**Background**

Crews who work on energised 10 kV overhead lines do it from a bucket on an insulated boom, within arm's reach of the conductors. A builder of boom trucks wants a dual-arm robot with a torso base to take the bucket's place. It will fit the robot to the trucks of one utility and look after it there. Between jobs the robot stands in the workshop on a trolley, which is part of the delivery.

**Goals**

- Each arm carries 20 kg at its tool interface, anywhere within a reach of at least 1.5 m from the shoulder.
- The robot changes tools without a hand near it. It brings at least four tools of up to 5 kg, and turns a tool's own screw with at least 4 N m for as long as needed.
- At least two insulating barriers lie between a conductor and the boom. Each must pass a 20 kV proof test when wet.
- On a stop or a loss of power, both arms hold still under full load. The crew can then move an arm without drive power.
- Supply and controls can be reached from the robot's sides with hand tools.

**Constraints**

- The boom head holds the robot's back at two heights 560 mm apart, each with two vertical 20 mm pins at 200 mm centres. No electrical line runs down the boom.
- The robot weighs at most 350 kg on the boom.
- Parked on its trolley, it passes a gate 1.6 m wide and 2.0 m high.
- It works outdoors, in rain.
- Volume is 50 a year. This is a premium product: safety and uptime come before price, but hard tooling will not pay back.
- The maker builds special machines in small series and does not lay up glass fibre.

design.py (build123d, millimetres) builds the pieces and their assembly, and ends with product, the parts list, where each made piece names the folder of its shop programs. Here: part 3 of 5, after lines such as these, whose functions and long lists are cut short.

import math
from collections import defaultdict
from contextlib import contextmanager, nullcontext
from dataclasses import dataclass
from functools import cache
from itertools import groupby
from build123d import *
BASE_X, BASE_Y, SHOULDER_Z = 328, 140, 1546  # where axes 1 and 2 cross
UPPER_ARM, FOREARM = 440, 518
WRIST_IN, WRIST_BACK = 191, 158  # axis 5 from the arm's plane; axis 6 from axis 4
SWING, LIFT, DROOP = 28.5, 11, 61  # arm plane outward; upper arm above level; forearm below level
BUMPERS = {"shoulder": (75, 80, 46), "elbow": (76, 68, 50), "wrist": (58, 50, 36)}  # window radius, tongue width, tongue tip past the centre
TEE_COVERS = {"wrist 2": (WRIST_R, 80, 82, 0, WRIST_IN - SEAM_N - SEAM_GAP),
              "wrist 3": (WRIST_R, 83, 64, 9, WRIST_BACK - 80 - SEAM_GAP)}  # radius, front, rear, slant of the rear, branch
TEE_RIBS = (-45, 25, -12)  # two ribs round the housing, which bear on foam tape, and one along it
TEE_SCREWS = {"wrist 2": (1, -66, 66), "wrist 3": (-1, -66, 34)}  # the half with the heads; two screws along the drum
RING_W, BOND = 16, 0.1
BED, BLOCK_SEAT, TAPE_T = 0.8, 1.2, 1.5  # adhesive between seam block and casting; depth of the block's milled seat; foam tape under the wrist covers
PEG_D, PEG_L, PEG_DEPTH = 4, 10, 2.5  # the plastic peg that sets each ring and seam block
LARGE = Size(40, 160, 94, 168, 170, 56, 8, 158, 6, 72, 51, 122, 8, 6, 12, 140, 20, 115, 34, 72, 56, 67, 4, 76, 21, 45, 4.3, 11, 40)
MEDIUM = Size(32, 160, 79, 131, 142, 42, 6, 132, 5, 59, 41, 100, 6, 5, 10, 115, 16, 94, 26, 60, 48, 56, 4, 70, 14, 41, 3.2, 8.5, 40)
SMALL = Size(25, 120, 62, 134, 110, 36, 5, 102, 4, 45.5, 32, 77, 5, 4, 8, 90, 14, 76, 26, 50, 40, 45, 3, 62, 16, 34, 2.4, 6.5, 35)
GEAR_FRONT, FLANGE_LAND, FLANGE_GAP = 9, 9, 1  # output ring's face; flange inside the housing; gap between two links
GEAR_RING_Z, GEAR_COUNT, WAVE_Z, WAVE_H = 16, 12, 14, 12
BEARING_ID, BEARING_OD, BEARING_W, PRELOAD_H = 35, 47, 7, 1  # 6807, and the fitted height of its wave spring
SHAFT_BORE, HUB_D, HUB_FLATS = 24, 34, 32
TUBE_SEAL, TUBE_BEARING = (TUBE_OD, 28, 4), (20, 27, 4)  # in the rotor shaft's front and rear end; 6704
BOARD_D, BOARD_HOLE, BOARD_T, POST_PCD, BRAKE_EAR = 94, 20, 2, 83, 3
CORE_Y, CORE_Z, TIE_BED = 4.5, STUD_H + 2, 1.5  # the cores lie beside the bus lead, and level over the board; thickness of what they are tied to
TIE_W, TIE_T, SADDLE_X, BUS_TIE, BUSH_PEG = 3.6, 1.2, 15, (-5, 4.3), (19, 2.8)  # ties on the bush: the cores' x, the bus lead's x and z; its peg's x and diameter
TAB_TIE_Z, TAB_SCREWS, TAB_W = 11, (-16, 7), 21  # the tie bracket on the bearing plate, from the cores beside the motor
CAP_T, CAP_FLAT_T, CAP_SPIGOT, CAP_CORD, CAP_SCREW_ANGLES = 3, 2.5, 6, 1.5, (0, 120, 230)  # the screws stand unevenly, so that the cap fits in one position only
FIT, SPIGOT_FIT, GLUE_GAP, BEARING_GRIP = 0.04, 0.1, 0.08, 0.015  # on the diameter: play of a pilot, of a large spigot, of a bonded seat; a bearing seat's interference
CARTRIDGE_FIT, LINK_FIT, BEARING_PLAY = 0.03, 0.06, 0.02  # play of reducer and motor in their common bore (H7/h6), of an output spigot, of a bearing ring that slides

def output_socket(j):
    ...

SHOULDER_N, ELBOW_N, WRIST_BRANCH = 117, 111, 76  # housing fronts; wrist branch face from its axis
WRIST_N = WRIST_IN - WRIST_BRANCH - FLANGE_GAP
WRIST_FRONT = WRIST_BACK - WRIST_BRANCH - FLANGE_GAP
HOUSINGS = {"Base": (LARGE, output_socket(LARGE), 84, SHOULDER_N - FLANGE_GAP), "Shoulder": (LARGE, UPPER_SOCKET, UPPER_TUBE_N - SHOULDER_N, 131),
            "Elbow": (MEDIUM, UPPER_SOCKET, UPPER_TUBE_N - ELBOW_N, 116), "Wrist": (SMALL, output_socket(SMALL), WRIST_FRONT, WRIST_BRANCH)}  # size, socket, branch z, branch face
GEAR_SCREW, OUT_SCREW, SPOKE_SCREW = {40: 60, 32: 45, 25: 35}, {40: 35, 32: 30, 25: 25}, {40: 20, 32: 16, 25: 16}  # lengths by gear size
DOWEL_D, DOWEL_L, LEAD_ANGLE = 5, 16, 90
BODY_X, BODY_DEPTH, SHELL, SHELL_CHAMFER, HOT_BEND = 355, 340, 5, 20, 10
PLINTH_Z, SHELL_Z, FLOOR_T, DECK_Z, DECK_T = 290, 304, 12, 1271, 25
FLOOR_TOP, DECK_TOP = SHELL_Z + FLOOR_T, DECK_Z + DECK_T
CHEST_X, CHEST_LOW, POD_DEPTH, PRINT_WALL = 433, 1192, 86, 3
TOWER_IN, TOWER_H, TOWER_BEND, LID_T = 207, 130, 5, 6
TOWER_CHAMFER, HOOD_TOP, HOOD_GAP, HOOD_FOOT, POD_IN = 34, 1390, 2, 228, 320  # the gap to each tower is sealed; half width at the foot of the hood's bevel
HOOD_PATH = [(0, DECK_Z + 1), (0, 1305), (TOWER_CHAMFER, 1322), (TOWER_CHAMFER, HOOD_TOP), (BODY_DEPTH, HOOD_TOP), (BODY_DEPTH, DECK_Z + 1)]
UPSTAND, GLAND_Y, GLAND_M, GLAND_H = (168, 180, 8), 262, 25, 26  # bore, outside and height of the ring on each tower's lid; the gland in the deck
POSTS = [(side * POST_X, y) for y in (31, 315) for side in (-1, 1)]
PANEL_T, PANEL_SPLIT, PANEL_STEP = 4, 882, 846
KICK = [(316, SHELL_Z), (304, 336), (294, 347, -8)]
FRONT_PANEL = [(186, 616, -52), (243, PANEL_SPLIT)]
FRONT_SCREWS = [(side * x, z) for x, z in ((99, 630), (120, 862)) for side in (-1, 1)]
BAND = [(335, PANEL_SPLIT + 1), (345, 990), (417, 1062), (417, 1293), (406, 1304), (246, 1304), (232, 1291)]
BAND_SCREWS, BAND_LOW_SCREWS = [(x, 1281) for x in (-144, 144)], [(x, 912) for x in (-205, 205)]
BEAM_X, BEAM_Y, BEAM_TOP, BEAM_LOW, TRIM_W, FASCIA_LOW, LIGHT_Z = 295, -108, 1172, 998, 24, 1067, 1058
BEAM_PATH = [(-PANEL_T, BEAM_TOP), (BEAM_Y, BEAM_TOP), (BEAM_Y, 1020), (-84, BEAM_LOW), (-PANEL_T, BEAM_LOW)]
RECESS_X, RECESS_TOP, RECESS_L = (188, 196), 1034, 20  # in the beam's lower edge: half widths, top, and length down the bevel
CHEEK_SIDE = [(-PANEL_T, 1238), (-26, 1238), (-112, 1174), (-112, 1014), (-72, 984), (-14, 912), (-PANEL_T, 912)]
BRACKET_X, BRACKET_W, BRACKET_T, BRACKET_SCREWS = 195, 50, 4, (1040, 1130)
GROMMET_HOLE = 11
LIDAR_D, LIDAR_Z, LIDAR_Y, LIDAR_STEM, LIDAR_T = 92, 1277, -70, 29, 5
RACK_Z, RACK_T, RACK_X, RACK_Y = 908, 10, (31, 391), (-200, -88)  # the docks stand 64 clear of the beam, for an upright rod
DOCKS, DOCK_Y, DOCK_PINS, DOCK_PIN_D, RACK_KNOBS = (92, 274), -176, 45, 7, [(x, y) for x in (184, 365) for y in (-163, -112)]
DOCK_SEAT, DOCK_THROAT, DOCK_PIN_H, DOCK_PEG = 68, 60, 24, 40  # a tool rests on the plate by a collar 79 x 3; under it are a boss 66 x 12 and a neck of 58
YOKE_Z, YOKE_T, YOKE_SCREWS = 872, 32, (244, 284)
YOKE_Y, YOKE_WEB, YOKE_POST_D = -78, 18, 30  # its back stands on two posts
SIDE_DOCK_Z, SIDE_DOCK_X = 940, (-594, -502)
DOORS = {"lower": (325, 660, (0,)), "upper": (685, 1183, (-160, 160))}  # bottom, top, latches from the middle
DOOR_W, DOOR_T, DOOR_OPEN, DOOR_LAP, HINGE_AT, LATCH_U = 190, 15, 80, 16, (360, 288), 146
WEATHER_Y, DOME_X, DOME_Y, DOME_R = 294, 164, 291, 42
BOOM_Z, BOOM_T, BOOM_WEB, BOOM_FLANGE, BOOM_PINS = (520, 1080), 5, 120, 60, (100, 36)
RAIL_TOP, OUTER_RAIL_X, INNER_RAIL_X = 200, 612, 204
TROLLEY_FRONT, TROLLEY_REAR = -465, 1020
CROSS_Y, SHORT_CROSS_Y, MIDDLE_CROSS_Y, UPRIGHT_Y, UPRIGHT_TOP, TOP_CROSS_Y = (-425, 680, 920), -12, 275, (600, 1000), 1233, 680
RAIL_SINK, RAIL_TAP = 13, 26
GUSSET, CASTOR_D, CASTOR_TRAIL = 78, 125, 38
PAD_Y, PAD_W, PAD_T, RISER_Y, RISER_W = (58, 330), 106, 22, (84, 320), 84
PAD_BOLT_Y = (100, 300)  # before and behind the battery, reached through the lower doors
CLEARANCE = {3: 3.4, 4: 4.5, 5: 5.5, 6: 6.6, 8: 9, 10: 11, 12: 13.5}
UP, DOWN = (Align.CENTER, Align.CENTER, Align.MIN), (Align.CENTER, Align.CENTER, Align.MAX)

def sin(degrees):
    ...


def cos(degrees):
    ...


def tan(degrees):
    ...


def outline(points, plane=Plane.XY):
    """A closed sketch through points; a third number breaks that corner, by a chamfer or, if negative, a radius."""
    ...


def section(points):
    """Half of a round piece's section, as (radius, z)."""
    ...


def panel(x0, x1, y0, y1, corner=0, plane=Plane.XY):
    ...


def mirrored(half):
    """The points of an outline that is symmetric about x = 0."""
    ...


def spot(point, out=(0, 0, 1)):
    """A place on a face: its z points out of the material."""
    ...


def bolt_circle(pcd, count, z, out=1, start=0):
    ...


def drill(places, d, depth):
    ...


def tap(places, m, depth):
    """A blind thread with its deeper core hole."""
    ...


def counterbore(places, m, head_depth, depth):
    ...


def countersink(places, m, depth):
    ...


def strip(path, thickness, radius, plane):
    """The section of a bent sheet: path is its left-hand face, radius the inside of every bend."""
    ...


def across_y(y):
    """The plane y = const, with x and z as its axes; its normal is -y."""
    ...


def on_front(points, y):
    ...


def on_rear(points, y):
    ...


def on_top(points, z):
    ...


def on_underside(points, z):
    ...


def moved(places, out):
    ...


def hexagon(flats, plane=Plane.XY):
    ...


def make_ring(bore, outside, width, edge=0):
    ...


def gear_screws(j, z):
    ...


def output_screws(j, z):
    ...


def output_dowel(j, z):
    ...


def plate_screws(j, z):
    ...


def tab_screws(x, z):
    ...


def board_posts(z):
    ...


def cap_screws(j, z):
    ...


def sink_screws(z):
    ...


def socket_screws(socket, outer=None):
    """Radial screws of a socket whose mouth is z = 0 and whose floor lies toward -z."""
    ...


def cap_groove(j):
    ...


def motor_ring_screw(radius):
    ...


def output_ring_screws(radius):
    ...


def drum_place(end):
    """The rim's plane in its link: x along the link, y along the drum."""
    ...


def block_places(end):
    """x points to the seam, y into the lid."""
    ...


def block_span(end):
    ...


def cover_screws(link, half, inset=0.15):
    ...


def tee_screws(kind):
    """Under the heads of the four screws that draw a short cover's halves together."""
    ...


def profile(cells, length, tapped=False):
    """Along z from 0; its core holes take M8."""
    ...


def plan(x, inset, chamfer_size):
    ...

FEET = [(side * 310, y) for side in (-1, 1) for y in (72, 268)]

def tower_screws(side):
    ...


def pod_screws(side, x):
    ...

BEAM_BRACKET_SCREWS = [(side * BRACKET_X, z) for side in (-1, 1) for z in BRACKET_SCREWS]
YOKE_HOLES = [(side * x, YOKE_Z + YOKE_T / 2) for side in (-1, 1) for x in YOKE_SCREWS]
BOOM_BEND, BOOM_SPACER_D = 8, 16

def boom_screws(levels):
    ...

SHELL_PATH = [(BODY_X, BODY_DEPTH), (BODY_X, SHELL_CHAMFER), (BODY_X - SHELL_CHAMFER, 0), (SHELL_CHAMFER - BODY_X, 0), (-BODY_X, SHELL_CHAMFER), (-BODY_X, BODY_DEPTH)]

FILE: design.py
DOOR_Y = (HINGE_AT[1] - 6 - DOOR_W, HINGE_AT[1] - 6)
LIGHT_HOLE = (0, 1100)


def hinge_heights(door):
    low, high, _ = DOORS[door]
    return low + 40, high - 40


def hinge_screws(side, door, x):
    return [spot((side * x, POSTS[2][1], z), (side, 0, 0)) for z in hinge_heights(door)]


def make_body_shell():
    with BuildPart() as shell:
        extrude(strip(SHELL_PATH, SHELL, HOT_BEND, Plane.XY.offset(SHELL_Z)), DECK_Z - 0.5 - SHELL_Z)
        extrude(outline(mirrored([(KICK[0][0] + 0.4, SHELL_Z - 1), *KICK[1:]]), Plane.XZ), -SHELL - 1, mode=Mode.SUBTRACT)
        extrude(outline(mirrored([FRONT_PANEL[0], (FRONT_PANEL[1][0] - 8, PANEL_STEP), (FRONT_PANEL[1][0] - 20, PANEL_STEP),
            (FRONT_PANEL[1][0] - 20, PANEL_SPLIT)]), Plane.XZ), -SHELL - 1, mode=Mode.SUBTRACT)
        for door, (low, high, _) in DOORS.items():
            extrude(panel(DOOR_Y[0] + DOOR_LAP, DOOR_Y[1] - DOOR_LAP, low + DOOR_LAP, high - DOOR_LAP, -10, Plane.YZ), BODY_X + 1, both=True, mode=Mode.SUBTRACT)
            drill(hinge_screws(1, door, BODY_X) + hinge_screws(-1, door, BODY_X), CLEARANCE[6], SHELL)
        drill(on_front(BEAM_BRACKET_SCREWS + BAND_LOW_SCREWS, 0), CLEARANCE[6], SHELL)
        drill(on_front(YOKE_HOLES, 0), YOKE_POST_D + 1, SHELL)
        drill(on_front([LIGHT_HOLE], 0), 40, SHELL)
    return shell.part


REAR_SCREWS = [(x, z) for x, _ in POSTS[2:] for z in (400, 800, 1220)]
STOP_BUTTON, CHARGE_SOCKET, KEY_SWITCH = (200, 1200), (-200, 625), (200, 625)
# Two fans blow 100 m3/h through the cabinet, against the 60 Pa of mats, hoods and slots: 300 W warm that air by 9 K
FANS, FAN_SIZE, FAN_PITCH, FAN_BORE, FAN_HOOD = [(side * 215, 860) for side in (-1, 1)], (120, 38), 105, 114, (140, 160, 40)
VENT, VENT_HOOD = (-60, 1205), (336, 80, 24)  # the outlet; width, height and depth of its hood, which clears the boom's pins


def hood_screws(at, size, y):
    return on_rear([(at[0] + side * (size[0] / 2 + 9), at[1]) for side in (-1, 1)], y)


def fan_screws(at, y):
    return on_rear([(at[0] + a * FAN_PITCH / 2, at[1] + b * FAN_PITCH / 2) for a in (-1, 1) for b in (-1, 1)], y)


REAR_HOODS = [("Vent hood", VENT, VENT_HOOD), *(("Fan hood", at, FAN_HOOD) for at in FANS)]


def make_rear_panel():
    with BuildPart() as part:
        extrude(panel(SHELL + 0.3 - BODY_X, BODY_X - SHELL - 0.3, SHELL_Z, DECK_Z - 0.5, plane=across_y(BODY_DEPTH)), SHELL)
        drill(on_rear(REAR_SCREWS, BODY_DEPTH), CLEARANCE[8], SHELL)
        drill(on_rear(boom_screws(BOOM_Z), BODY_DEPTH), BOOM_SPACER_D + 1, SHELL)
        drill(on_rear([STOP_BUTTON, CHARGE_SOCKET, KEY_SWITCH], BODY_DEPTH), 22.3, SHELL)
        with BuildSketch(across_y(BODY_DEPTH)):  # outlet slots
            with Locations(VENT), GridLocations(110, 15, 3, 4):
                SlotOverall(100, 9)
        extrude(amount=SHELL, mode=Mode.SUBTRACT)
        drill(on_rear(FANS, BODY_DEPTH), FAN_BORE, SHELL)
        countersink([p for at in FANS for p in fan_screws(at, BODY_DEPTH)], 4, SHELL)
        drill([p for _, at, size in REAR_HOODS for p in hood_screws(at, size, BODY_DEPTH)], 2.3, SHELL)
    return part.part


def make_rain_hood(size):
    """Open below, it keeps rain from an opening and holds its filter mat; y = 0 is the panel's face."""
    w, h, depth = size
    with BuildPart() as hood:
        extrude(panel(-w / 2 - 18, w / 2 + 18, -h / 2, h / 2, -3, Plane.XZ), -2.5)
        extrude(outline([(0, -h / 2), (depth, -h / 2), (depth, h / 2 - 6), (0, h / 2)], Plane.YZ), w / 2, both=True)
        extrude(outline([(0, 6 - h / 2), (2.5, 6 - h / 2), (2.5, -h / 2), (depth - 2, -h / 2), (depth - 2, h / 2 - 8), (0, h / 2 - 4)], Plane.YZ), w / 2 - 2, both=True,
            mode=Mode.SUBTRACT)
        drill(hood_screws((0, 0), size, 2.5), 3.2, 2.5)
    return hood.part


def make_fan():
    """y = 0 is the panel's inner face; the wire guard is on the cabinet's side. Drawn as one piece."""
    side, depth = FAN_SIZE
    with BuildPart() as fan:
        extrude(panel(-side / 2, side / 2, -side / 2, side / 2, -5, Plane.XZ), depth)
        drill(on_rear([(0, 0)], 0), FAN_BORE, depth)
        with BuildSketch(Plane.XZ.offset(depth - 2)):
            for r in range(FAN_BORE // 2 - 7, 28, -8):
                Circle(r)
                Circle(r - 2, mode=Mode.SUBTRACT)
            with PolarLocations(0, 2, 45, 180):
                Rectangle(FAN_BORE + 4, 4)
        extrude(amount=2)
        with BuildSketch(Plane.XZ.offset(4)):
            Circle(24)
        extrude(amount=depth - 4)
        with Locations(Plane.XZ.offset(depth / 2)), PolarLocations(38, 7):
            Box(32, 30, 1.5, rotation=(40, 0, 0))
        drill(fan_screws((0, 0), 0), 4, 12)
    return fan.part


def make_panel_unit(head_d, head_h, depth):
    """A button, switch or socket for a 22 mm hole; z = 0 is the panel's face."""
    with BuildPart() as unit:
        revolve(section([(0, -depth), (11, -depth, 1), (11, 0), (15, 0), (15, head_h / 2), (head_d / 2, head_h / 2), (head_d / 2, head_h, 3), (0, head_h)]), Axis.Z)
    return unit.part


@cache
def make_thin_nut(m, flats, height):
    with BuildPart() as nut:
        extrude(hexagon(flats), height)
        drill([Pos(0, 0, height)], m, height)
    return nut.part


def make_plinth():
    with BuildPart() as plinth:
        extrude(outline(plan(BODY_X + 1, -1, SHELL_CHAMFER), Plane.XY.offset(PLINTH_Z)), SHELL_Z - PLINTH_Z)
        drill(on_top(FEET, SHELL_Z), CLEARANCE[8], SHELL_Z - PLINTH_Z)
        for x in (-INNER_RAIL_X, INNER_RAIL_X):  # the trolley's risers bear on the floor plate itself
            extrude(panel(x - RISER_W / 2 - 1, x + RISER_W / 2 + 1, RISER_Y[0] - 1, RISER_Y[1] + 1, -5, Plane.XY.offset(PLINTH_Z)), SHELL_Z - PLINTH_Z, mode=Mode.SUBTRACT)
    return plinth.part


FOOT = (46, 120, 27)


def make_foot():
    with BuildPart() as foot:
        extrude(panel(-FOOT[0] / 2, FOOT[0] / 2, -FOOT[1] / 2, FOOT[1] / 2, -4), -FOOT[2])
        counterbore(on_underside([(0, 0)], -FOOT[2]), 8, 11, FOOT[2])
    return foot.part


def make_kick_plate():
    with BuildPart() as plate:
        extrude(outline(mirrored([(x - 0.6, z - 0.6 * (z > SHELL_Z), *r) for x, z, *r in KICK]), across_y(SHELL + 0.1)), SHELL)
    return plate.part


def make_front_panel():
    (x0, z0, r), (x1, z1) = FRONT_PANEL
    with BuildPart() as part:
        extrude(outline(mirrored([(x0 - 1.3, z0 + 1.5, r + 1.5), (x1 - 9.6, PANEL_STEP - 1.5), (x1 - 21.5, PANEL_STEP - 1.5), (x1 - 21.5, z1 - 1.5)]), across_y(SHELL)), PANEL_T)
        countersink(on_front(FRONT_SCREWS, SHELL - PANEL_T), 4, PANEL_T)
    return part.part


def make_chest_panel():
    with BuildPart() as part:
        extrude(outline(mirrored(BAND), Plane.XZ), PANEL_T)
        countersink(on_front(BAND_SCREWS + BAND_LOW_SCREWS, -PANEL_T), 4, PANEL_T)
        drill(on_front(BEAM_BRACKET_SCREWS, -PANEL_T), CLEARANCE[6], PANEL_T)
        drill(on_front([LIGHT_HOLE], -PANEL_T), 40, PANEL_T)
        for x, z in YOKE_HOLES:
            with BuildSketch(Plane.XZ), Locations((x, z - YOKE_POST_D / 2)):
                SlotCenterToCenter(YOKE_POST_D, YOKE_POST_D + 1, rotation=90)
            extrude(amount=PANEL_T, mode=Mode.SUBTRACT)
    return part.part

def pod_body(wall):
    x, top = CHEST_X - wall, DECK_TOP + wall
    with BuildPart() as body:
        extrude(outline([(POD_IN - wall, top), (x, top), (x, 1057 + 0.4 * wall), (BODY_X - 8, 968 + 1.4 * wall), (POD_IN - wall, 968 + 1.4 * wall)], Plane.XZ),
            -(POD_DEPTH - wall))
        extrude(panel(POD_IN - wall, x, CHEST_LOW + wall, top, plane=Plane.XZ), -BODY_DEPTH)
        extrude(outline([(300, wall), (x, wall, 14 - 0.6 * wall), (x, BODY_DEPTH - wall, 14 - 0.6 * wall), (300, BODY_DEPTH - wall)],
            Plane.XY.offset(900)), 500, mode=Mode.INTERSECT)
    return body.part


def pod(side):
    """The chest's overhang, beside the shell and round the deck's end."""
    with BuildPart() as part:
        add(pod_body(0))
        add(pod_body(PRINT_WALL), mode=Mode.SUBTRACT)
        extrude(outline([(300, -1), (BODY_X - SHELL_CHAMFER - 0.4, -1), (BODY_X + 0.3, SHELL_CHAMFER - 0.3), (BODY_X + 0.3, BODY_DEPTH + 1),
            (300, BODY_DEPTH + 1)], Plane.XY.offset(900)), DECK_Z - 900, mode=Mode.SUBTRACT)
        countersink(pod_screws(1, CHEST_X), 3, PRINT_WALL)
        if side < 0:
            mirror(about=Plane.YZ, mode=Mode.REPLACE)
    return part.part


def make_right_pod():
    return pod(1)


def make_left_pod():
    return pod(-1)


def tower_plan(inset):
    x0, x1, y0, y1 = TOWER_IN + inset, CHEST_X - inset, inset, BODY_DEPTH - inset
    return [(x0, y0, TOWER_CHAMFER - 0.6 * inset), (x1, y0, 22 - 0.6 * inset), (x1, y1, 14 - 0.6 * inset), (x0, y1)]


TOWER_PATH = [(TOWER_IN + PANEL_T + 1, BODY_DEPTH), (CHEST_X - 14, BODY_DEPTH), (CHEST_X, BODY_DEPTH - 14), (CHEST_X, 22), (CHEST_X - 22, 0),
    (TOWER_IN + TOWER_CHAMFER, 0), (TOWER_IN, TOWER_CHAMFER), (TOWER_IN, BODY_DEPTH)]


def make_tower():
    """Turned over, it is the left tower."""
    with BuildPart() as part:
        extrude(strip(TOWER_PATH, PANEL_T, TOWER_BEND, Plane.XY), TOWER_H / 2, both=True)
    return part.part


def make_tower_lid():
    """Turned over, it fits the left tower."""
    with BuildPart() as lid:
        extrude(outline(tower_plan(-1)), LID_T / 2, both=True)
        drill(on_top([(BASE_X, BASE_Y)], LID_T / 2), 2 * output_socket(LARGE).outer + 3, LID_T)
        drill(on_top(tower_screws(1), LID_T / 2), CLEARANCE[4], LID_T)
    return lid.part


def make_upstand():
    """Bonded to a tower's lid, it reaches up inside the base cover's skirt and keeps rain from the gap round the pedestal.
    It touches neither, so no wet path bridges the insulator."""
    return make_ring(*UPSTAND)


HOOD_UNITS = [(-DOME_X, DOME_Y), (0, WEATHER_Y), (DOME_X, DOME_Y)]


HOOD_X, HOOD_EARS = TOWER_IN - HOOD_GAP, DECK_TOP - 1.5  # half width between the towers; under them its ears cover the deck's edges


@cache
def make_hood():
    knee, foot = (Vector(0, *p) for p in HOOD_PATH[1:3])
    bevel, bend = foot - knee, tan((foot - knee).get_angle(Vector(0, 0, 1)) / 2)
    with BuildPart() as hood:
        extrude(strip(HOOD_PATH, SHELL, HOT_BEND, Plane.YZ), HOOD_FOOT, both=True)
        for side in (-1, 1):  # the bevel narrows along the towers' chamfers
            taper = [(HOOD_FOOT, (HOT_BEND + SHELL) * bend), (HOOD_X, bevel.length - HOT_BEND * bend), (HOOD_X, 400), (HOOD_FOOT, 400)]
            extrude(outline([(side * x, s) for x, s in taper], Plane(knee, (1, 0, 0), Vector(1, 0, 0).cross(bevel))), 250, both=True, mode=Mode.SUBTRACT)
        for y in (SHELL, BODY_DEPTH):
            extrude(panel(0.5 - POD_IN, POD_IN - 0.5, HOOD_PATH[0][1], HOOD_EARS, plane=across_y(y)), SHELL)
        drill(on_front(BAND_SCREWS, 0) + on_rear(BAND_SCREWS, BODY_DEPTH), CLEARANCE[4], SHELL)
        drill(on_top(HOOD_UNITS, HOOD_TOP), 16.5, SHELL)
    return hood.part


def make_hood_seal(side):
    """Fills the gap between the hood's edge and a tower."""
    with BuildPart() as seal:
        extrude(strip(HOOD_PATH, SHELL, HOT_BEND, Plane.YZ.offset(HOOD_X)), TOWER_CHAMFER + HOOD_GAP)
        add(make_hood(), mode=Mode.SUBTRACT)
        extrude(outline([(CHEST_X, BODY_DEPTH), (CHEST_X, 0), *((*p, -TOWER_BEND - PANEL_T) for p in TOWER_PATH[-3:-1]), TOWER_PATH[-1]], Plane.XY.offset(DECK_TOP)),
            TOWER_H, mode=Mode.SUBTRACT)
        if side < 0:
            mirror(about=Plane.YZ, mode=Mode.REPLACE)
    return seal.part


def gland_ways(z):
    return bolt_circle(9, 3, z, 1, -30)


def make_gland():
    """Its insert seals round the three leads from the hood; z = 0 is the deck's top."""
    with BuildPart() as gland:
        revolve(section([(0, -15), (GLAND_M / 2, -15, 1), (GLAND_M / 2, 0), (14, 0), (14, GLAND_H, -5), (0, GLAND_H)]), Axis.Z)
        for z, height in ((0, 5), (9, 10)):
            extrude(hexagon(30, Plane.XY.offset(z)), height)
        drill(gland_ways(GLAND_H), 5, GLAND_H + 15)
    return gland.part


def make_antenna():
    with BuildPart() as dome:
        revolve(section([(0, -16), (8, -16, 1), (8, 0), (35, 0), (35, 0.5), (DOME_R, 0.5), (DOME_R, 29), (DOME_R - 13, 46, -8), (0, 46)]), Axis.Z)
    return dome.part


def make_sensor_head():
    """Louvred weather station under a small camera."""
    with BuildPart() as head:
        revolve(section([(0, -16), (8, -16, 1), (8, 0), (42, 0), (39, 14), (46, 14), (40, 33), (45, 35), (39, 57), (12, 57), (12, 73), (34, 73),
            (32, 104, -5), (10, 104), (10, 112), (0, 112)]), Axis.Z)
        with Locations((0, 0, 57)), PolarLocations(30, 10):
            Cylinder(2.5, 16, align=UP)
        with Locations(Plane((4, 30, 132), z_dir=(0, -1, 0))):
            Cylinder(24, 62, align=UP)
        drill(on_front([(2, 132)], -32), 30, 4)
        extrude(outline([(-18, 153), (26, 149), (28, 156), (8, 165), (-18, 165)], across_y(30)), 72)
    return head.part


# ================================================================ Front beam
LIDAR_LEAD = (-BRACKET_X, -27)
BEVEL = (Vector(BEAM_PATH[3]) - Vector(BEAM_PATH[2])).normalized()
BEVEL_TAN = tan(BEVEL.get_angle(Vector(0, -1)) / 2)


def beam_screws(x):
    return on_top([(x + dx, -44) for dx in (-8, 8)], BEAM_TOP), on_underside([(x, -44)], BEAM_LOW)


def make_beam():
    knee, end, across = BEAM_PATH[2][1] + (HOT_BEND + PANEL_T) * BEVEL_TAN, Vector(BEAM_PATH[2]) + BEVEL * RECESS_L, Vector(-BEVEL.Y, BEVEL.X) * 8
    with BuildPart() as beam:
        extrude(strip(BEAM_PATH[::-1], PANEL_T, HOT_BEND, Plane.YZ), BEAM_X, both=True)
        extrude(outline([(BEAM_Y - 8, knee), (BEAM_Y + 8, knee), tuple(end + across)[:2], tuple(end - across)[:2]], Plane.YZ), RECESS_X[1], both=True, mode=Mode.SUBTRACT)
        extrude(outline(mirrored([(RECESS_X[1], knee), (RECESS_X[0], RECESS_TOP)]), across_y(BEAM_Y)), -8, mode=Mode.SUBTRACT)
        for side in (-1, 1):
            drill([at for row in beam_screws(side * BRACKET_X) for at in row], CLEARANCE[4], PANEL_T)
        drill(on_top([LIDAR_LEAD], BEAM_TOP), GROMMET_HOLE, PANEL_T)
        drill(on_front([(0, LIGHT_Z)], BEAM_Y), 4.5, PANEL_T)
    return beam.part


LINER_T, LINER_IN = 2, PANEL_T + BOND
LINER_KNEE = Vector(BEAM_PATH[2]) + Vector(1, BEVEL_TAN) * LINER_IN
LINER_PATH = [tuple(LINER_KNEE + BEVEL * (RECESS_L + 4))[:2], tuple(LINER_KNEE)[:2], (LINER_KNEE.X, RECESS_TOP + 10)]


def make_beam_liner():
    """The floor of the beam's recess, bonded behind its window."""
    with BuildPart() as liner:
        extrude(strip(LINER_PATH, LINER_T, HOT_BEND - BOND - LINER_T, Plane.YZ), RECESS_X[1] + 10, both=True)
    return liner.part


def make_grommet():
    r = GROMMET_HOLE / 2 - 0.05
    with BuildPart() as grommet:
        revolve(section([(2.7, 0.3 - PANEL_T), (r, 0.3 - PANEL_T, 0.5), (r, 0), (8, 0), (8, 2), (4, 5), (2.7, 5)]), Axis.Z)
    return grommet.part


BRACKET_PATH = [(-64, BEAM_TOP - PANEL_T), (-PANEL_T, BEAM_TOP - PANEL_T), (-PANEL_T, BEAM_LOW + PANEL_T), (-64, BEAM_LOW + PANEL_T)]


def make_beam_bracket():
    with BuildPart() as bracket:
        extrude(strip(BRACKET_PATH, BRACKET_T, 5, Plane.YZ), BRACKET_W / 2, both=True)
        drill([at for row in beam_screws(0) for at in row], 4, PANEL_T + BRACKET_T)
        drill(on_rear([(0, z) for z in BRACKET_SCREWS], -PANEL_T), CLEARANCE[6], BRACKET_T)
        drill(on_top([(0, LIDAR_LEAD[1])], BEAM_TOP - PANEL_T), GROMMET_HOLE, BRACKET_T)
    return bracket.part


FASCIA_T = 2
FASCIA_PATH = [(BEAM_Y - BOND - FASCIA_T, FASCIA_LOW), (BEAM_Y - BOND - FASCIA_T, BEAM_TOP + BOND + FASCIA_T), (BEAM_Y + 26, BEAM_TOP + BOND + FASCIA_T)]


def make_fascia():
    with BuildPart() as fascia:
        extrude(strip(FASCIA_PATH, FASCIA_T, HOT_BEND + PANEL_T + BOND, Plane.YZ), BEAM_X - 1, both=True)
    return fascia.part


@cache
def make_light_strip(length):
    with BuildPart() as light:
        extrude(panel(-length / 2, length / 2, -3, 3, -1), 2.5)
    return light.part


TRIM_LIGHT, TRIM_LIGHT_PATH = (BEAM_X + TRIM_W - 8, 1082), [(-110, 1144), (-110, 1015), (-89, 999.7)]  # x and z of its lead; its back, down the front and the bevel


def make_trim_light():
    with BuildPart() as light:
        extrude(strip(TRIM_LIGHT_PATH, 2.5, 4, Plane.YZ), 3, both=True)
    return light.part


def beam_trim(side):
    """Closes the beam's end, and holds an upright light strip."""
    shape = [*CHEEK_SIDE[:2], (*CHEEK_SIDE[2], -8), (*CHEEK_SIDE[3], -6), (-86, BEAM_LOW - 3), (-PANEL_T, BEAM_LOW - 3)]
    with BuildPart() as trim:
        extrude(outline(shape, Plane.YZ.offset(BEAM_X + TRIM_W - 4)), 4)
        extrude(outline([(-PANEL_T, BEAM_TOP + 2), (-112, BEAM_TOP + 2, -14), *shape[3:]], Plane.YZ.offset(BEAM_X + BOND)), TRIM_W - 4 - BOND)
        extrude(outline([(-12, 1164), (-100, 1164, -8), (-100, 1024), (-80, 1006), (-12, 1006)], Plane.YZ.offset(BEAM_X)), TRIM_W - 4, mode=Mode.SUBTRACT)
        extrude(strip(TRIM_LIGHT_PATH, 4, 4, Plane.YZ.offset(TRIM_LIGHT[0])), 3 + BOND, both=True, mode=Mode.SUBTRACT)
        drill(on_front([TRIM_LIGHT], -110), 4, 11)
        if side < 0:
            mirror(about=Plane.YZ, mode=Mode.REPLACE)
    return trim.part


def make_right_trim():
    return beam_trim(1)


def make_left_trim():
    return beam_trim(-1)


def cheek(side):
    inner = BEAM_X + TRIM_W + BOND
    with BuildPart() as part:
        extrude(outline(CHEEK_SIDE, Plane.YZ.offset(200)), 250)
        extrude(outline([(inner, 1240), (384, 1240), (413, 1194), (413, 1056), (345, 983), (337, 910), (240, 910), (254, BEAM_LOW - 4),
            (inner, BEAM_LOW - 4)], Plane.XZ), 130, mode=Mode.INTERSECT)
        extrude(outline([(200, -120), (366, -120), (420, -52), (420, 0), (200, 0)], Plane.XY.offset(900)), 400, mode=Mode.INTERSECT)
        with BuildPart(mode=Mode.SUBTRACT):  # hollow from the back
            extrude(outline([(0, 1234), (-25, 1234), (-108, 1172), (-108, 1016), (-69, 987), (-14, 918), (0, 918)], Plane.YZ.offset(200)), 250)
            extrude(outline([(inner + 4, 1240), (380, 1240), (409, 1193), (409, 1058), (341, 985), (333, 910), (244, 910), (257, BEAM_LOW - 8),
                (inner + 4, BEAM_LOW - 8)], Plane.XZ), 130, mode=Mode.INTERSECT)
            extrude(outline([(200, -120), (361, -120), (415, -52), (415, 0), (200, 0)], Plane.XY.offset(900)), 400, mode=Mode.INTERSECT)
        if side < 0:
            mirror(about=Plane.YZ, mode=Mode.REPLACE)
    return part.part


def make_right_cheek():
    return cheek(1)


def make_left_cheek():
    return cheek(-1)


STEM_SCREWS = [(x, BEAM_TOP + z) for x in (-9.5, 9.5) for z in (9, 18, 38)]
LIDAR_SCREWS = [(x, LIDAR_Z - 24) for x in (-32, 32)]
LIDAR_FOOT_H = 44


def make_lidar_plate():
    r = LIDAR_D / 2
    with BuildPart() as plate:
        with BuildSketch(across_y(LIDAR_Y)) as shape:
            with Locations((0, LIDAR_Z)):
                Circle(r)
            add(panel(-LIDAR_STEM / 2, LIDAR_STEM / 2, BEAM_TOP + 1, LIDAR_Z))
            fillet(shape.vertices().group_by(Axis.Y)[1], 24)
            add(panel(-r, r, LIDAR_Z + 26, LIDAR_Z + r + 1), mode=Mode.SUBTRACT)
        extrude(amount=LIDAR_T)
        drill(on_front(STEM_SCREWS + LIDAR_SCREWS, LIDAR_Y - LIDAR_T), CLEARANCE[3], LIDAR_T)
    return plate.part


def make_lidar_foot():
    with BuildPart() as foot:
        extrude(outline([(LIDAR_Y, BEAM_TOP), (-36, BEAM_TOP), (-36, BEAM_TOP + 8), (LIDAR_Y + 16, BEAM_TOP + 8, -3.5),
            (LIDAR_Y + 16, BEAM_TOP + LIDAR_FOOT_H), (LIDAR_Y, BEAM_TOP + LIDAR_FOOT_H)], Plane.YZ), LIDAR_STEM / 2, both=True)
        tap(on_front(STEM_SCREWS, LIDAR_Y), 3, 8)
        drill(moved(beam_screws(0)[0], 8), CLEARANCE[4], 8)
    return foot.part


def make_lidar():
    with BuildPart() as lidar:
        with Locations(Plane((0, LIDAR_Y, LIDAR_Z), z_dir=(0, 1, 0))):
            Cylinder(LIDAR_D / 2 + 1, 62, align=UP)
        chamfer(lidar.edges().filter_by(GeomType.CIRCLE), 2)
        drill(on_front(LIDAR_SCREWS, LIDAR_Y), 3, 9)
    return lidar.part


# ================================================================ Tool rack
def dock_pins():
    return [(x + s * DOCK_PINS, DOCK_Y) for x in DOCKS for s in (-1, 1)]


def dock_screws(x):
    return [(x + dx, DOCK_Y + 68) for dx in (-24, 24)]


def dock_pegs():
    return [(x, DOCK_Y + DOCK_PEG) for x in DOCKS]


def make_rack_plate():
    """Turned over, it is the left plate. In a dock's round seat the tool turns with the coupler, whose guide pins stand in its boss;
    lifted off the dock's pins, its neck passes the throat."""
    (x0, x1), (y0, y1), throat = RACK_X, RACK_Y, DOCK_THROAT / 2
    with BuildPart() as plate:
        with BuildSketch():
            add(outline([(x0, y1), (x0, y0, 8), (x1, y0, 4), (x1, y1, 4)]))
            with Locations(*[(x, DOCK_Y) for x in DOCKS]):
                Circle(DOCK_SEAT / 2, mode=Mode.SUBTRACT)
                add(outline(mirrored([(throat + 5, y0 - DOCK_Y), (throat, y0 - DOCK_Y + 5), (throat, 0)])), mode=Mode.SUBTRACT)
        extrude(amount=RACK_T / 2, both=True)
        drill(on_top(dock_pegs(), RACK_T / 2), 4, RACK_T)
        drill(on_top(dock_pins(), RACK_T / 2), DOCK_PIN_D, RACK_T)
        drill(on_top([p for x in DOCKS for p in dock_screws(x)], RACK_T / 2), 4, RACK_T)
        drill(on_top(RACK_KNOBS, RACK_T / 2), CLEARANCE[6], RACK_T)
    return plate.part


def make_dock_pin():
    """Passes the coupler's flange, stands in a notch of the latch ring and lifts it."""
    shank = (DOCK_PIN_D - GLUE_GAP) / 2
    with BuildPart() as pin:
        revolve(section([(0, -9), (shank, -9, 0.4), (shank, 0), (5, 0), (5, 2.5), (2.7, 2.5), (2.7, DOCK_PIN_H - 4), (1, DOCK_PIN_H), (0, DOCK_PIN_H)]), Axis.Z)
    return pin.part


def make_yoke_post():
    length = SHELL - YOKE_Y
    with BuildPart() as post:
        revolve(section([(0, 0), (YOKE_POST_D / 2, 0, 0.5), (YOKE_POST_D / 2, length, 0.5), (0, length)]), Axis.Z)
        tap(on_underside([(0, 0)], 0) + on_top([(0, 0)], length), 8, 21)
    return post.part


def make_rack_spacer():
    return make_ring(CLEARANCE[6], 32, RACK_Z - YOKE_Z - YOKE_T)


def make_dock_block():
    """Carries the dock's marker on its upright face, behind the latch ring's way."""
    with BuildPart() as block:
        extrude(outline(mirrored([(21, DOCK_Y + 50), (21, DOCK_Y + 60, -5.5), (34, DOCK_Y + 60), (34, DOCK_Y + 78)])), 8)
        extrude(panel(-12, 12, DOCK_Y + 66, DOCK_Y + 78, plane=Plane.XY.offset(8)), 16)
        drill(on_top(dock_screws(0), 8), CLEARANCE[4], 8)
    return block.part


def rack_yoke_points():
    (a, b), front = sorted({x for x, _ in RACK_KNOBS}), RACK_Y[0] - 4
    web = YOKE_Y - YOKE_WEB
    return [(a - 20, YOKE_Y), (a - 20, front), (a + 20, front), (a + 20, web, -9), (b - 62, web, -9), (b - 20, web - 52, -9), (b - 20, front), (b + 20, front), (b + 20, YOKE_Y)]


SIDE_ARM_SCREWS = [(-x, YOKE_Z + YOKE_T / 2) for x in (353, 375)]


def make_rack_yoke():
    """Turned over, it is the left yoke."""
    with BuildPart() as yoke:
        extrude(outline(rack_yoke_points()), YOKE_T / 2, both=True)
        drill(on_top(RACK_KNOBS, YOKE_T / 2), 6, YOKE_T)
        drill(on_front([(x, 0) for x in YOKE_SCREWS], YOKE_Y - YOKE_WEB), CLEARANCE[8], YOKE_WEB)
        tap(on_rear([(-x, 0) for x, _ in SIDE_ARM_SCREWS], YOKE_Y), 5, 12)
    return yoke.part


@cache
def make_knob(stud):
    with BuildPart() as knob:
        revolve(section([(0, -stud), (3, -stud, 0.5), (3, 0), (9, 0), (9, 6), (15, 8), (15, 19, 2), (0, 19)]), Axis.Z)
        with PolarLocations(18, 6):
            Cylinder(5, 50, mode=Mode.SUBTRACT)
    return knob.part


def side_dock_points():
    return [(-522, YOKE_Y + 6), (-548, YOKE_Y + 6)], (-578, YOKE_Y - 14)


def make_side_arm():
    with BuildPart() as arm:
        extrude(outline([(-343, YOKE_Z), (-343, YOKE_Z + YOKE_T), (-482, YOKE_Z + YOKE_T, -20), (-506, SIDE_DOCK_Z), (-566, SIDE_DOCK_Z),
            (-566, SIDE_DOCK_Z - 12), (-548, SIDE_DOCK_Z - 30, -20), (-548, YOKE_Z - 12), (-502, YOKE_Z - 12), (-482, YOKE_Z, -20)], across_y(YOKE_Y + 12)), 12)
        drill(on_rear(SIDE_ARM_SCREWS, YOKE_Y + 12), CLEARANCE[5], 12)
        drill(on_rear([(-526, YOKE_Z)], YOKE_Y + 12), CLEARANCE[5], 12)
        tap(on_top(side_dock_points()[0], SIDE_DOCK_Z), 6, 12)
    return arm.part


def make_side_dock():
    screws, pin = side_dock_points()
    x0, x1 = SIDE_DOCK_X
    with BuildPart() as dock:
        extrude(outline([(x0, -40, 6), (x0 + 30, -40), (x0 + 36, -22, -6), (x1 - 18, -22, -6), (x1 - 12, -40), (x1, -40), (x1, 40, 6), (x0, 40, 6)],
            Plane((0, YOKE_Y, SIDE_DOCK_Z))), RACK_T)
        drill(on_top(screws, SIDE_DOCK_Z + RACK_T), CLEARANCE[6], RACK_T)
        drill(on_top([pin], SIDE_DOCK_Z + RACK_T), DOCK_PIN_D, RACK_T)
    return dock.part


# ================================================================ Doors: x from the hinge pin, y outward, z from the middle
LATCH_CUT, LATCH_EARS, LATCH_FLANGE, DOOR_FACE = (22, 80), 45, 2.5, -2
GASKET_T = 4.5  # the shut door leaves it 3


def door_height(door):
    return DOORS[door][1] - DOORS[door][0]


def door_screws(door, out=0):
    return on_rear([(17, z) for z in (50 - door_height(door) / 2, 0, door_height(door) / 2 - 50)], DOOR_FACE + DOOR_T + out)


def latch_screws(u, z, out=0):
    return on_front([(u, z + side * LATCH_EARS) for side in (-1, 1)], DOOR_FACE - out)


def door(kind):
    h, latches, inside = door_height(kind) / 2, DOORS[kind][2], across_y(DOOR_FACE)
    rows = round((2 * h - 44) / 48)
    pitch = (2 * h - 44) / rows
    with BuildPart() as part:
        extrude(panel(6, 6 + DOOR_W, -h, h, -8, inside), -DOOR_T)
        with BuildSketch(inside):
            for column in range(4):
                for row in range(rows):
                    u, z = 28 + 36.5 * (column + 0.5), 22 - h + pitch * (row + 0.5)
                    if abs(u - LATCH_U) > 30 or all(abs(z - at) > LATCH_EARS + pitch / 2 + 3 for at in latches):
                        with Locations((u, z)):
                            RectangleRounded(33.5, pitch - 3, 5.5)
        extrude(amount=-10, mode=Mode.SUBTRACT)
        for z in latches:
            extrude(panel(LATCH_U - LATCH_CUT[0] / 2, LATCH_U + LATCH_CUT[0] / 2, z - LATCH_CUT[1] / 2, z + LATCH_CUT[1] / 2, -5.5, inside), -DOOR_T, mode=Mode.SUBTRACT)
            drill(latch_screws(LATCH_U, z), 2.3, 12)
        drill(door_screws(kind), 2.3, 12.5)
    return part.part


def make_lower_door():
    return door("lower")


def make_upper_door():
    return door("upper")


def door_gasket(kind):
    h = door_height(kind) / 2
    with BuildPart() as gasket:
        extrude(panel(14, DOOR_W - 2, 8 - h, h - 8, -14, across_y(DOOR_FACE)), GASKET_T)
        extrude(panel(20, DOOR_W - 8, 14 - h, h - 14, -8, across_y(DOOR_FACE)), GASKET_T, mode=Mode.SUBTRACT)
    return gasket.part


def make_lower_gasket():
    return door_gasket("lower")


def make_upper_gasket():
    return door_gasket("upper")


def make_hinge_leaf(kind, moving):
    """Half of a continuous hinge, in the frame of the shut door."""
    h = door_height(kind) / 2 - 20
    with BuildPart() as leaf:
        if moving:
            extrude(outline([(4, -1), (6, -1), (6, DOOR_FACE + DOOR_T), (24, DOOR_FACE + DOOR_T), (24, DOOR_FACE + DOOR_T + 2),
                (4, DOOR_FACE + DOOR_T + 2, -2)]), h, both=True)
            extrude(panel(0, 5, -1, 1), h - 40.1, both=True)
            Cylinder(3.9, 2 * h - 80.2)
            drill([Pos(0, 0, h)], 4.1, 2 * h)
            drill(door_screws(kind, 2), 3.2, 2)
        else:
            extrude(panel(-38, -4.2, -5, -3), h, both=True)
            Cylinder(2, 2 * h)
            for z in (-h, h - 40):
                extrude(outline([(-6, -5), (0, -3.8), (0, 0), (-6, -3)], Plane.XY.offset(z)), 40)
                with Locations((0, 0, z)):
                    Cylinder(3.9, 40, align=UP)
            drill(on_rear([(HINGE_AT[1] - POSTS[2][1], s * (h - 20)) for s in (1, -1)], -3), CLEARANCE[6], 2)
    return leaf.part


LATCH_PIVOT = 24


@cache
def make_latch():
    """Flush quarter-turn latch; z up, the door's inner face at y = DOOR_FACE."""
    w, h = (size - 0.3 for size in LATCH_CUT)
    with BuildPart() as latch:
        extrude(panel(-w / 2, w / 2, -h / 2, h / 2, -5.5, across_y(-9)), -(9 + DOOR_FACE + DOOR_T))
        extrude(panel(-w / 2 - 3, w / 2 + 3, -LATCH_EARS - 5, LATCH_EARS + 5, -6, across_y(DOOR_FACE)), LATCH_FLANGE)
        drill(latch_screws(0, 0, LATCH_FLANGE), 3.2, LATCH_FLANGE)
        extrude(panel(-7, 7, -32, 8, -3, across_y(-9)), -4, mode=Mode.SUBTRACT)
        drill(on_front([(0, LATCH_PIVOT)], -9), 8.1, 6)
        drill(on_front([(0, LATCH_PIVOT)], -3), 11, 4.1)
    return latch.part


@cache
def make_latch_cam():
    with BuildPart() as cam:
        with Locations(Plane((0, -16, LATCH_PIVOT), z_dir=(0, 1, 0))):
            Cylinder(4, 13.05, align=UP)
        with Locations(Plane((0, -2.95, LATCH_PIVOT), z_dir=(0, 1, 0))):
            Cylinder(5.4, 4, align=UP)
        extrude(outline([(-9, LATCH_PIVOT - 9, -6), (44, LATCH_PIVOT - 11, -3), (44, LATCH_PIVOT + 11, -3), (-9, LATCH_PIVOT + 9, -6)], across_y(-10.2)), 4)
    return cam.part


# ================================================================ Trolley; a rail's x is its 80 side, its z its length
CROSS_L, SHORT_L = 2 * OUTER_RAIL_X - 80, OUTER_RAIL_X - INNER_RAIL_X - 80


def through_side(heights):
    return [spot((40, 0, z), (1, 0, 0)) for z in heights]


def through_top(heights):
    return [spot((x, 20, z), (0, 1, 0)) for z in heights for x in (-20, 20)]


def pairs(centres, start):
    return [c + d - start for c in centres for d in (-20, 20)]


def sink_rail(places):
    """The heads lie in the drill's cone, on the slot's floor."""
    counterbore(places, 8, RAIL_SINK - 0.3, 80)
    with Locations(*moved(places, 0.3 - RAIL_SINK)):
        Cone(0, 7, 7 / tan(59), align=DOWN, mode=Mode.SUBTRACT)


def long_rail_holes(cross_ys, start):
    return through_side(pairs(cross_ys, start)), through_top([y - start for y in UPRIGHT_Y])


def cross_rail_holes():
    return through_side(pairs((-INNER_RAIL_X, INNER_RAIL_X), -CROSS_L / 2))


def long_rail(cross_ys, start):
    sides, tops = long_rail_holes(cross_ys, start)
    with BuildPart() as rail:
        add(profile(2, TROLLEY_REAR - start))
        sink_rail(sides)
        drill(tops, CLEARANCE[8], 40)
    return rail.part


def make_outer_rail():
    return long_rail(CROSS_Y, TROLLEY_FRONT)


def make_top_rail():
    return long_rail([TOP_CROSS_Y], UPRIGHT_Y[0] - 20)


def make_cross_rail():
    with BuildPart() as rail:
        add(profile(2, CROSS_L, True))
        sink_rail(cross_rail_holes())
    return rail.part


def make_inner_rail():
    return profile(2, CROSS_Y[1] - CROSS_Y[0] - 80, True)


def make_short_rail():
    return profile(2, SHORT_L)


def make_upright():
    return profile(2, UPRIGHT_TOP - RAIL_TOP, True)


GUSSET_HOLE, GUSSET_LEG = 58, 5


def make_gusset():
    """The corner is at x = y = 0, the rails' middle at z = 0."""
    with BuildPart() as gusset:
        extrude(outline([(0, 0), (GUSSET, 0), (GUSSET, GUSSET_LEG), (GUSSET_LEG, GUSSET), (0, GUSSET)]), 19, both=True)
        extrude(panel(GUSSET_LEG, 100, GUSSET_LEG, 100, plane=Plane.XY.offset(16)), -40, mode=Mode.SUBTRACT)
        drill(gusset_screws(), CLEARANCE[8], GUSSET_LEG)
    return gusset.part


def gusset_screws():
    return [spot((GUSSET_HOLE, GUSSET_LEG, 0), (0, 1, 0)), spot((GUSSET_LEG, GUSSET_HOLE, 0), (1, 0, 0))]


CASTOR_H = RAIL_TOP - 40


def make_castor_fork():
    """z = 0 is the rail's underside."""
    axle = CASTOR_D / 2 - CASTOR_H
    with BuildPart() as fork:
        revolve(section([(0, 11), (4, 11, 0.6), (4, 0), (30, 0, 2), (32, -14), (32, -22), (0, -22)]), Axis.Z)
        for y in (-19, 22):
            extrude(outline([(-24, -18), (30, -18), (CASTOR_TRAIL + 14, axle - 12, -10), (CASTOR_TRAIL - 12, axle - 14, -10)], across_y(y)), 3)
        with Locations(Plane((CASTOR_TRAIL, 0, axle), z_dir=(0, 1, 0))):
            Cylinder(6, 54)
        extrude(outline([(28, -16), (70, -8), (92, -14), (92, -18), (70, -13), (28, -22)], Plane.XZ), 15, both=True)  # brake pedal
    return fork.part


def make_castor_wheel(tyre):
    r = CASTOR_D / 2
    with BuildPart() as wheel:
        revolve(section([(r - 17, -16), (r, -16, -7), (r, 16, -7), (r - 17, 16)] if tyre else [(6.05, -18.8), (14, -18.8), (16, -9), (r - 21, -9),
            (r - 17, -15), (r - 17, 15), (r - 21, 9), (16, 9), (14, 18.8), (6.05, 18.8)]), Axis.Z)
    return wheel.part


PAD_SCREWS, RISER_SINK = [(x, y) for x in (-20, 20) for y in (126, 274)], 44


def make_pad():
    with BuildPart() as pad:
        extrude(panel(-PAD_W / 2, PAD_W / 2, *PAD_Y, -4, Plane.XY.offset(RAIL_TOP)), PAD_T)
        drill(on_top(PAD_SCREWS, RAIL_TOP + PAD_T), CLEARANCE[8], PAD_T)
    return pad.part


def make_riser():
    foot = RAIL_TOP + PAD_T
    with BuildPart() as riser:
        extrude(panel(-RISER_W / 2, RISER_W / 2, *RISER_Y, -4, Plane.XY.offset(foot)), SHELL_Z - foot)
        extrude(panel(8 - RISER_W / 2, RISER_W / 2 - 8, 142, 258, -12, Plane.XY.offset(foot)), SHELL_Z - foot, mode=Mode.SUBTRACT)
        counterbore(on_top(PAD_SCREWS, SHELL_Z), 8, RISER_SINK, SHELL_Z - foot)
        tap(on_top([(0, y) for y in PAD_BOLT_Y], SHELL_Z), 10, 26)
    return riser.part


def frame(origin, x, z):
    return Plane(origin, x, z).location


def arm_frames(side):
    """Where the links and joints of the left (-1) or right (1) arm stand when parked. Both arms are built from the same pieces."""
    up, n, d = Vector(0, 0, 1), Vector(-side * cos(SWING), -sin(SWING)), Vector(side * sin(SWING), -cos(SWING))
    u, f = d * cos(LIFT) + up * sin(LIFT), d * cos(DROOP) - up * sin(DROOP)
    shoulder = Vector(side * BASE_X, BASE_Y, SHOULDER_Z)
    elbow = shoulder + u * UPPER_ARM
    wrist_1 = elbow + f * FOREARM
    wrist_2 = wrist_1 + n * WRIST_IN
    wrist_3 = wrist_2 - d * WRIST_BACK
    joints = [(shoulder - up * HOUSINGS["Base"][2], up, n, (1, 0, 0)), (shoulder + n * SHOULDER_N, n, u, up), (elbow + n * ELBOW_N, n, -u, f),
              (wrist_1 + n * WRIST_N, -n, -f, d), (wrist_2 - d * WRIST_FRONT, d, -n, up), (wrist_3 - up * WRIST_FRONT, up, d, (-side, 0, 0))]
    return {"upper arm": frame(shoulder, u, u.cross(n)), "forearm": frame(elbow, f, f.cross(n)), "base": frame(shoulder, n, n.cross(up)),
            "wrist 2": frame(wrist_2, -n, d), "wrist 3": frame(wrist_3, d, up),
            "housings": [frame(at, branch, rear) for at, rear, branch, _ in joints], "outputs": [frame(at, clock, rear) for at, rear, _, clock in joints]}


# ================================================================ Where every copy stands, what it moves with, and the order it goes in
PLACES, BODIES, JOINS, ORDER = defaultdict(list), defaultdict(list), [], []
JOINTS, STOPS, SPRINGS, COUPLES, DRIVES, TOOLS, CABLES, OPEN_GROUPS = [], [], [], [], [], [], [], [ORDER]
SIZE_NAMES = {LARGE: "Large", MEDIUM: "Medium", SMALL: "Small"}
SCREW_NAMES = {"ISO4762": "Cap screw", "ISO10642": "Sunk screw", "ISO7380": "Button screw", "ISO4026": "Set screw", "TAPPING": "Tapping screw"}
X, Y, Z = Vector(1, 0, 0), Vector(0, 1, 0), Vector(0, 0, 1)


def listed(vector, digits=3):
    return [round(v, digits) + 0.0 for v in vector]


def way(at, direction=Z):
    return (at * Pos(direction)).position - at.position


def place(name, at=Pos(), body="frame"):
    PLACES[name].append(at)
    BODIES[body].append(f"{name}-{len(PLACES[name])}")
    return BODIES[body][-1]


def step(copies, source=None, travel=0, then=()):
    """then: the further moves of their way out."""
    if then:
        OPEN_GROUPS[-1].append({"put": list(copies), "path": [listed(move) for move in (Vector(source) * travel, *then)]})
    else:
        OPEN_GROUPS[-1].append({"put": list(copies), **({"from": listed(source, 5), "travel": travel} if travel else {})})


def put(name, at=Pos(), body="frame", source=None, travel=0, on=None, by=None, then=()):
    copy = place(name, at, body)
    step([copy], source, travel, then)
    if by:
        JOINS.append([copy, on, by])
    return copy


def put_all(name, places, body, source, travel, on=None, by=None):
    copies = [place(name, at, body) for at in places]
    step(copies, source, travel)
    JOINS.extend([copy, on, by] for copy in copies if by)
    return copies


@contextmanager
def group(name, source=None, travel=0):
    """What is put inside is built aside, and then goes in as one."""
    OPEN_GROUPS.append([])
    yield
    steps = OPEN_GROUPS.pop()
    OPEN_GROUPS[-1].append({"group": name, "steps": steps})
    step(["@" + name], source, travel)


def screws(standard, places, at=Pos(), body="frame", recess=0, then=(), plastic=False):
    """Screws in metal go in with threadlocker, which is not listed as a join."""
    kind, size = standard.split()
    name, travel = f"{SCREW_NAMES[kind]} {size}", round(float(size.split("x")[1])) + 3 + recess
    for direction, alike in groupby((at * p for p in places), lambda p: listed(way(p), 5)):
        step([place(f"Plastic {name[0].lower()}{name[1:]}" if plastic else name, p, body) for p in alike], direction, travel, then)


def slot_nuts(m, places, along, travel):
    """Slid in from the profile's end, the farthest first."""
    for at in sorted(places, key=lambda p: p.position.dot(along)):
        put(f"Slot nut M{m}", frame(at.position, along.cross(way(at)), way(at)), "frame", along, travel)


def bearing(name, at, inner_body, outer_body, source, travel):
    rings = place(f"{name} inner ring", at, inner_body), place(f"{name} outer ring", at, outer_body)
    step(rings, source, travel)
    return rings


def tie(name, at, body, bed):
    copy = place(name, at, body)
    OPEN_GROUPS[-1].append({"put": [copy], "in_place": "tied"})
    JOINS.append([copy, bed, "tie"])

def build_joint(name, kind, at, out, case, output, source, slip_ring):
    """A cartridge in its housing. The housing is on body case at place at, the output flange on body output at place out.
    With board, tie bracket and encoder rings unscrewed, the output flange and its tube draw out to the front, and the reducer after them."""
    j, size, spindle, rear = HOUSINGS[kind][0], SIZE_NAMES[HOUSINGS[kind][0]], f"{name} rotor", way(at)
    encoder, board = Pos(0, 0, j.brake_end), at * Pos(0, 0, j.board_z + BOARD_T)
    with group(name, source, 45 if source else 0):
        housing_copy = put(f"{kind} housing", at, case)
        with group(f"{name} cartridge", -rear, j.board_z + 20):
            barrel = put(f"{size} motor housing", at, case)
            stator = put(f"{size} stator", at, case, rear, j.stack + 12, barrel, "glue")
            with group(f"{name} shaft", rear, j.barrel_end):
                shaft = put(f"{size} rotor shaft", at, spindle)
                rotor = put(f"{size} rotor", at, spindle, -rear, j.barrel_end, shaft, "glue")
                back = bearing("Shaft bearing", at * Pos(0, 0, j.rear_bearing), spindle, case, rear, 50)
                steady = bearing("Tube bearing", at * Pos(0, 0, j.shaft_end - TUBE_BEARING[2]), output, spindle, rear, 10)
                put("Tube seal", at * Pos(0, 0, WAVE_Z), spindle, -rear, 10, shaft, "press")
            front = bearing("Shaft bearing", at * Pos(0, 0, j.front_bearing), spindle, case, -rear, j.front_bearing)
            put("Shaft snap ring", at * Pos(0, 0, j.front_bearing), spindle, -rear, j.front_bearing, shaft, "snap")
            put("Bore snap ring", at * Pos(0, 0, j.front_bearing), case, -rear, j.front_bearing, barrel, "snap")
            JOINS.extend([[front[0], shaft, "press"], [back[0], shaft, "press"], [front[1], barrel, "glue"], [steady[1], shaft, "press"]])
            put("Bearing spring", at * Pos(0, 0, j.rear_bearing + BEARING_W), case, rear, 40)
            put(f"{size} bearing plate", at, case, rear, 45)
            screws(f"ISO4762 M{j.plate_m}x16", plate_screws(j, j.plate_end), at, case)
            step([place(f"{size} brake", at, case), place(f"{size} brake disc", at, spindle)], rear, 35)
            put("Motor encoder ring", at * encoder, spindle, rear, 20)
            screws("ISO4026 M3x8", motor_ring_screw(HUB_FLATS / 2 + 8), at * encoder, spindle, recess=10)
            put_all(f"Board post {j.post}", [at * p for p in board_posts(j.plate_end + BRAKE_EAR)], case, rear, 20)
            gear = place(f"{size} flexspline", at, case), place(f"{size} circular spline", out, output), place(f"{size} wave generator", at, spindle)
            step(gear, -rear, j.gear_end + 5)
            JOINS.append([gear[2], shaft, "glue"])
            with group(f"{name} output", -rear, j.board_z + 5):
                flange = put(f"{size} output flange", out, output)
                tube = put(f"{size} centre tube", out, output, rear, 15, flange, "glue")
                put("Dowel 5x16", out * output_dowel(j, GEAR_FRONT + DOWEL_L / 2)[0], output, rear, 20, flange, "press")
            screws(f"ISO4762 M{j.out_m}x{OUT_SCREW[j.gear]}", output_screws(j, j.face + j.out_m + 1), out, output)
            put("Output encoder ring", out * encoder, output, rear, 15)
            screws("ISO4026 M3x4", output_ring_screws((TUBE_BEARING[0] - BEARING_PLAY) / 2 + 4), out * encoder, output)
        screws(f"ISO4762 M{j.gear_m}x{GEAR_SCREW[j.gear]}", gear_screws(j, GEAR_RING_Z), at, case)
        put(f"{size} lip seal", at, case, -rear, 35, housing_copy, "press")
        tab = at * Pos(j.wire_r, 0, j.plate_end)
        bracket = put("Tie bracket", tab, case, way(at, X), 2, then=[rear * (j.length - j.plate_end + 5)])
        screws("ISO4762 M3x8", tab_screws(0, TIE_BED), tab, case)
        tie("Core tie", tab * Pos(0, 0, TAB_TIE_Z), case, bracket)
        put("Encoder head", at * encoder, case, rear, 35)
        driver = put("Driver board", at * Pos(0, 0, j.board_z), case, rear, 35)
        screws("ISO4762 M3x12", board_posts(0), board, case)
        if slip_ring:
            ring = place("Slip ring", board, case), place("Slip ring rotor", board, output)
            step(ring, rear, 55)
            JOINS.extend([[ring[0], driver, "glue"], [ring[1], tube, "press"]])
            put("Cable bung", out, output, -rear, 30, flange, "press")
        else:
            bush = put("Harness bush", board, case, rear, 25, driver, "glue")
            tie("Core tie", board * frame((SADDLE_X, 0, CORE_Z), Z, -X), case, bush)
            tie("Bus tie", board * Pos(BUS_TIE[0], 0, BUS_TIE[1]), case, bush)
        with group(f"{name} cap", rear, 15):
            put(f"{size} joint cap", at, case)
            put(f"{size} O-ring", at * Pos(0, 0, sum(cap_groove(j)[1:]) / 2), case, -rear, 8)
            block = put("Heat block", board, case, -rear, 20)
            screws("ISO10642 M3x8", sink_screws(j.cap_z + CAP_FLAT_T), at, case)
            put("Gap pad", board, case, -rear, 5, block, "glue")
        screws("ISO10642 M3x8", cap_screws(j, j.length + CAP_T), at, case)
    return stator, rotor, gear


def clamp_socket(mouth, socket, length, body, outer=None):
    screws(f"ISO10642 M{socket.m}x{length}", socket_screws(socket, outer), mouth, body)


def build_tube(link, body, at, span, n, outside, rings, source, socket_copy):
    with group(f"{body} tube", source, 45):
        tube = put(f"{link} tube", at * frame((span[0], n, 0), Y, X), body)
        for x in rings:
            put(f"{link} ring", at * Pos(x, 0, 0), body, source, span[1], tube, "glue")
            put("Peg", at * spot((x, n - outside / 2 + PEG_DEPTH - 0.2, 0), -Y), body, -way(at, Y), 20, tube, "glue")
    JOINS.append([tube, socket_copy, "glue"])
    return tube


def fit_formed_cover(link, body, at, ends):
    """ends: the housing under each drum. The bumpers' "glue" is tape that peels off for service."""
    up = way(at)
    for end, housing_copy in ends.items():
        places = [at * p for p in block_places(end)]
        put_all(f"{end.capitalize()} seam block", places, body, way(places[0] * Rot(0, 0, sum(block_span(end)) / 2), X), 40, housing_copy, "glue")
        foot = spot((HOUSINGS[end.capitalize()][0].radius - BLOCK_SEAT - PEG_DEPTH + 0.2, 0, 0), X)
        put_all("Peg", [p * foot for p in places], body, way(places[0], X), 20, housing_copy, "glue")
    travel, then = (90, [Z * 260]) if link == "Base" else (130, ())
    shell = put(f"{link} shell", at, body, -up, travel, then=then)
    screws("ISO10642 M3x10", cover_screws(link.lower(), "shell"), at, body, plastic=True)
    lid = put(f"{link} lid", at, body, up, travel, then=then)
    screws("ISO10642 M3x10", cover_screws(link.lower(), "lid"), at, body, plastic=True)
    for end in (end for end in ends if end in BUMPERS):
        copy = put(f"{end.capitalize()} bumper", at * drum_place(end), body, way(at * drum_place(end)), 30, shell, "glue")
        JOINS.append([copy, lid, "glue"])


def fit_wrist_cover(name, kind, body, at, housing_copy):
    out = way(at, Y) * TEE_SCREWS[kind][0]
    tapes = [place("Drum tape", at * Pos(0, 0, z), body) for z in TEE_RIBS[:2]] + [place("Branch tape", at * spot((TEE_COVERS[kind][4] - 9, 0, 0), X), body)]
    OPEN_GROUPS[-1].append({"put": tapes, "in_place": "wound"})
    shell = put(f"{name} shell", at, body, -out, 120)
    JOINS.extend([tape, other, "glue"] for tape in tapes for other in (housing_copy, shell))
    put(f"{name} lid", at, body, out, 120, shell, "glue")
    screws("TAPPING 2.9x13", tee_screws(kind), at, body, recess=50, plastic=True)
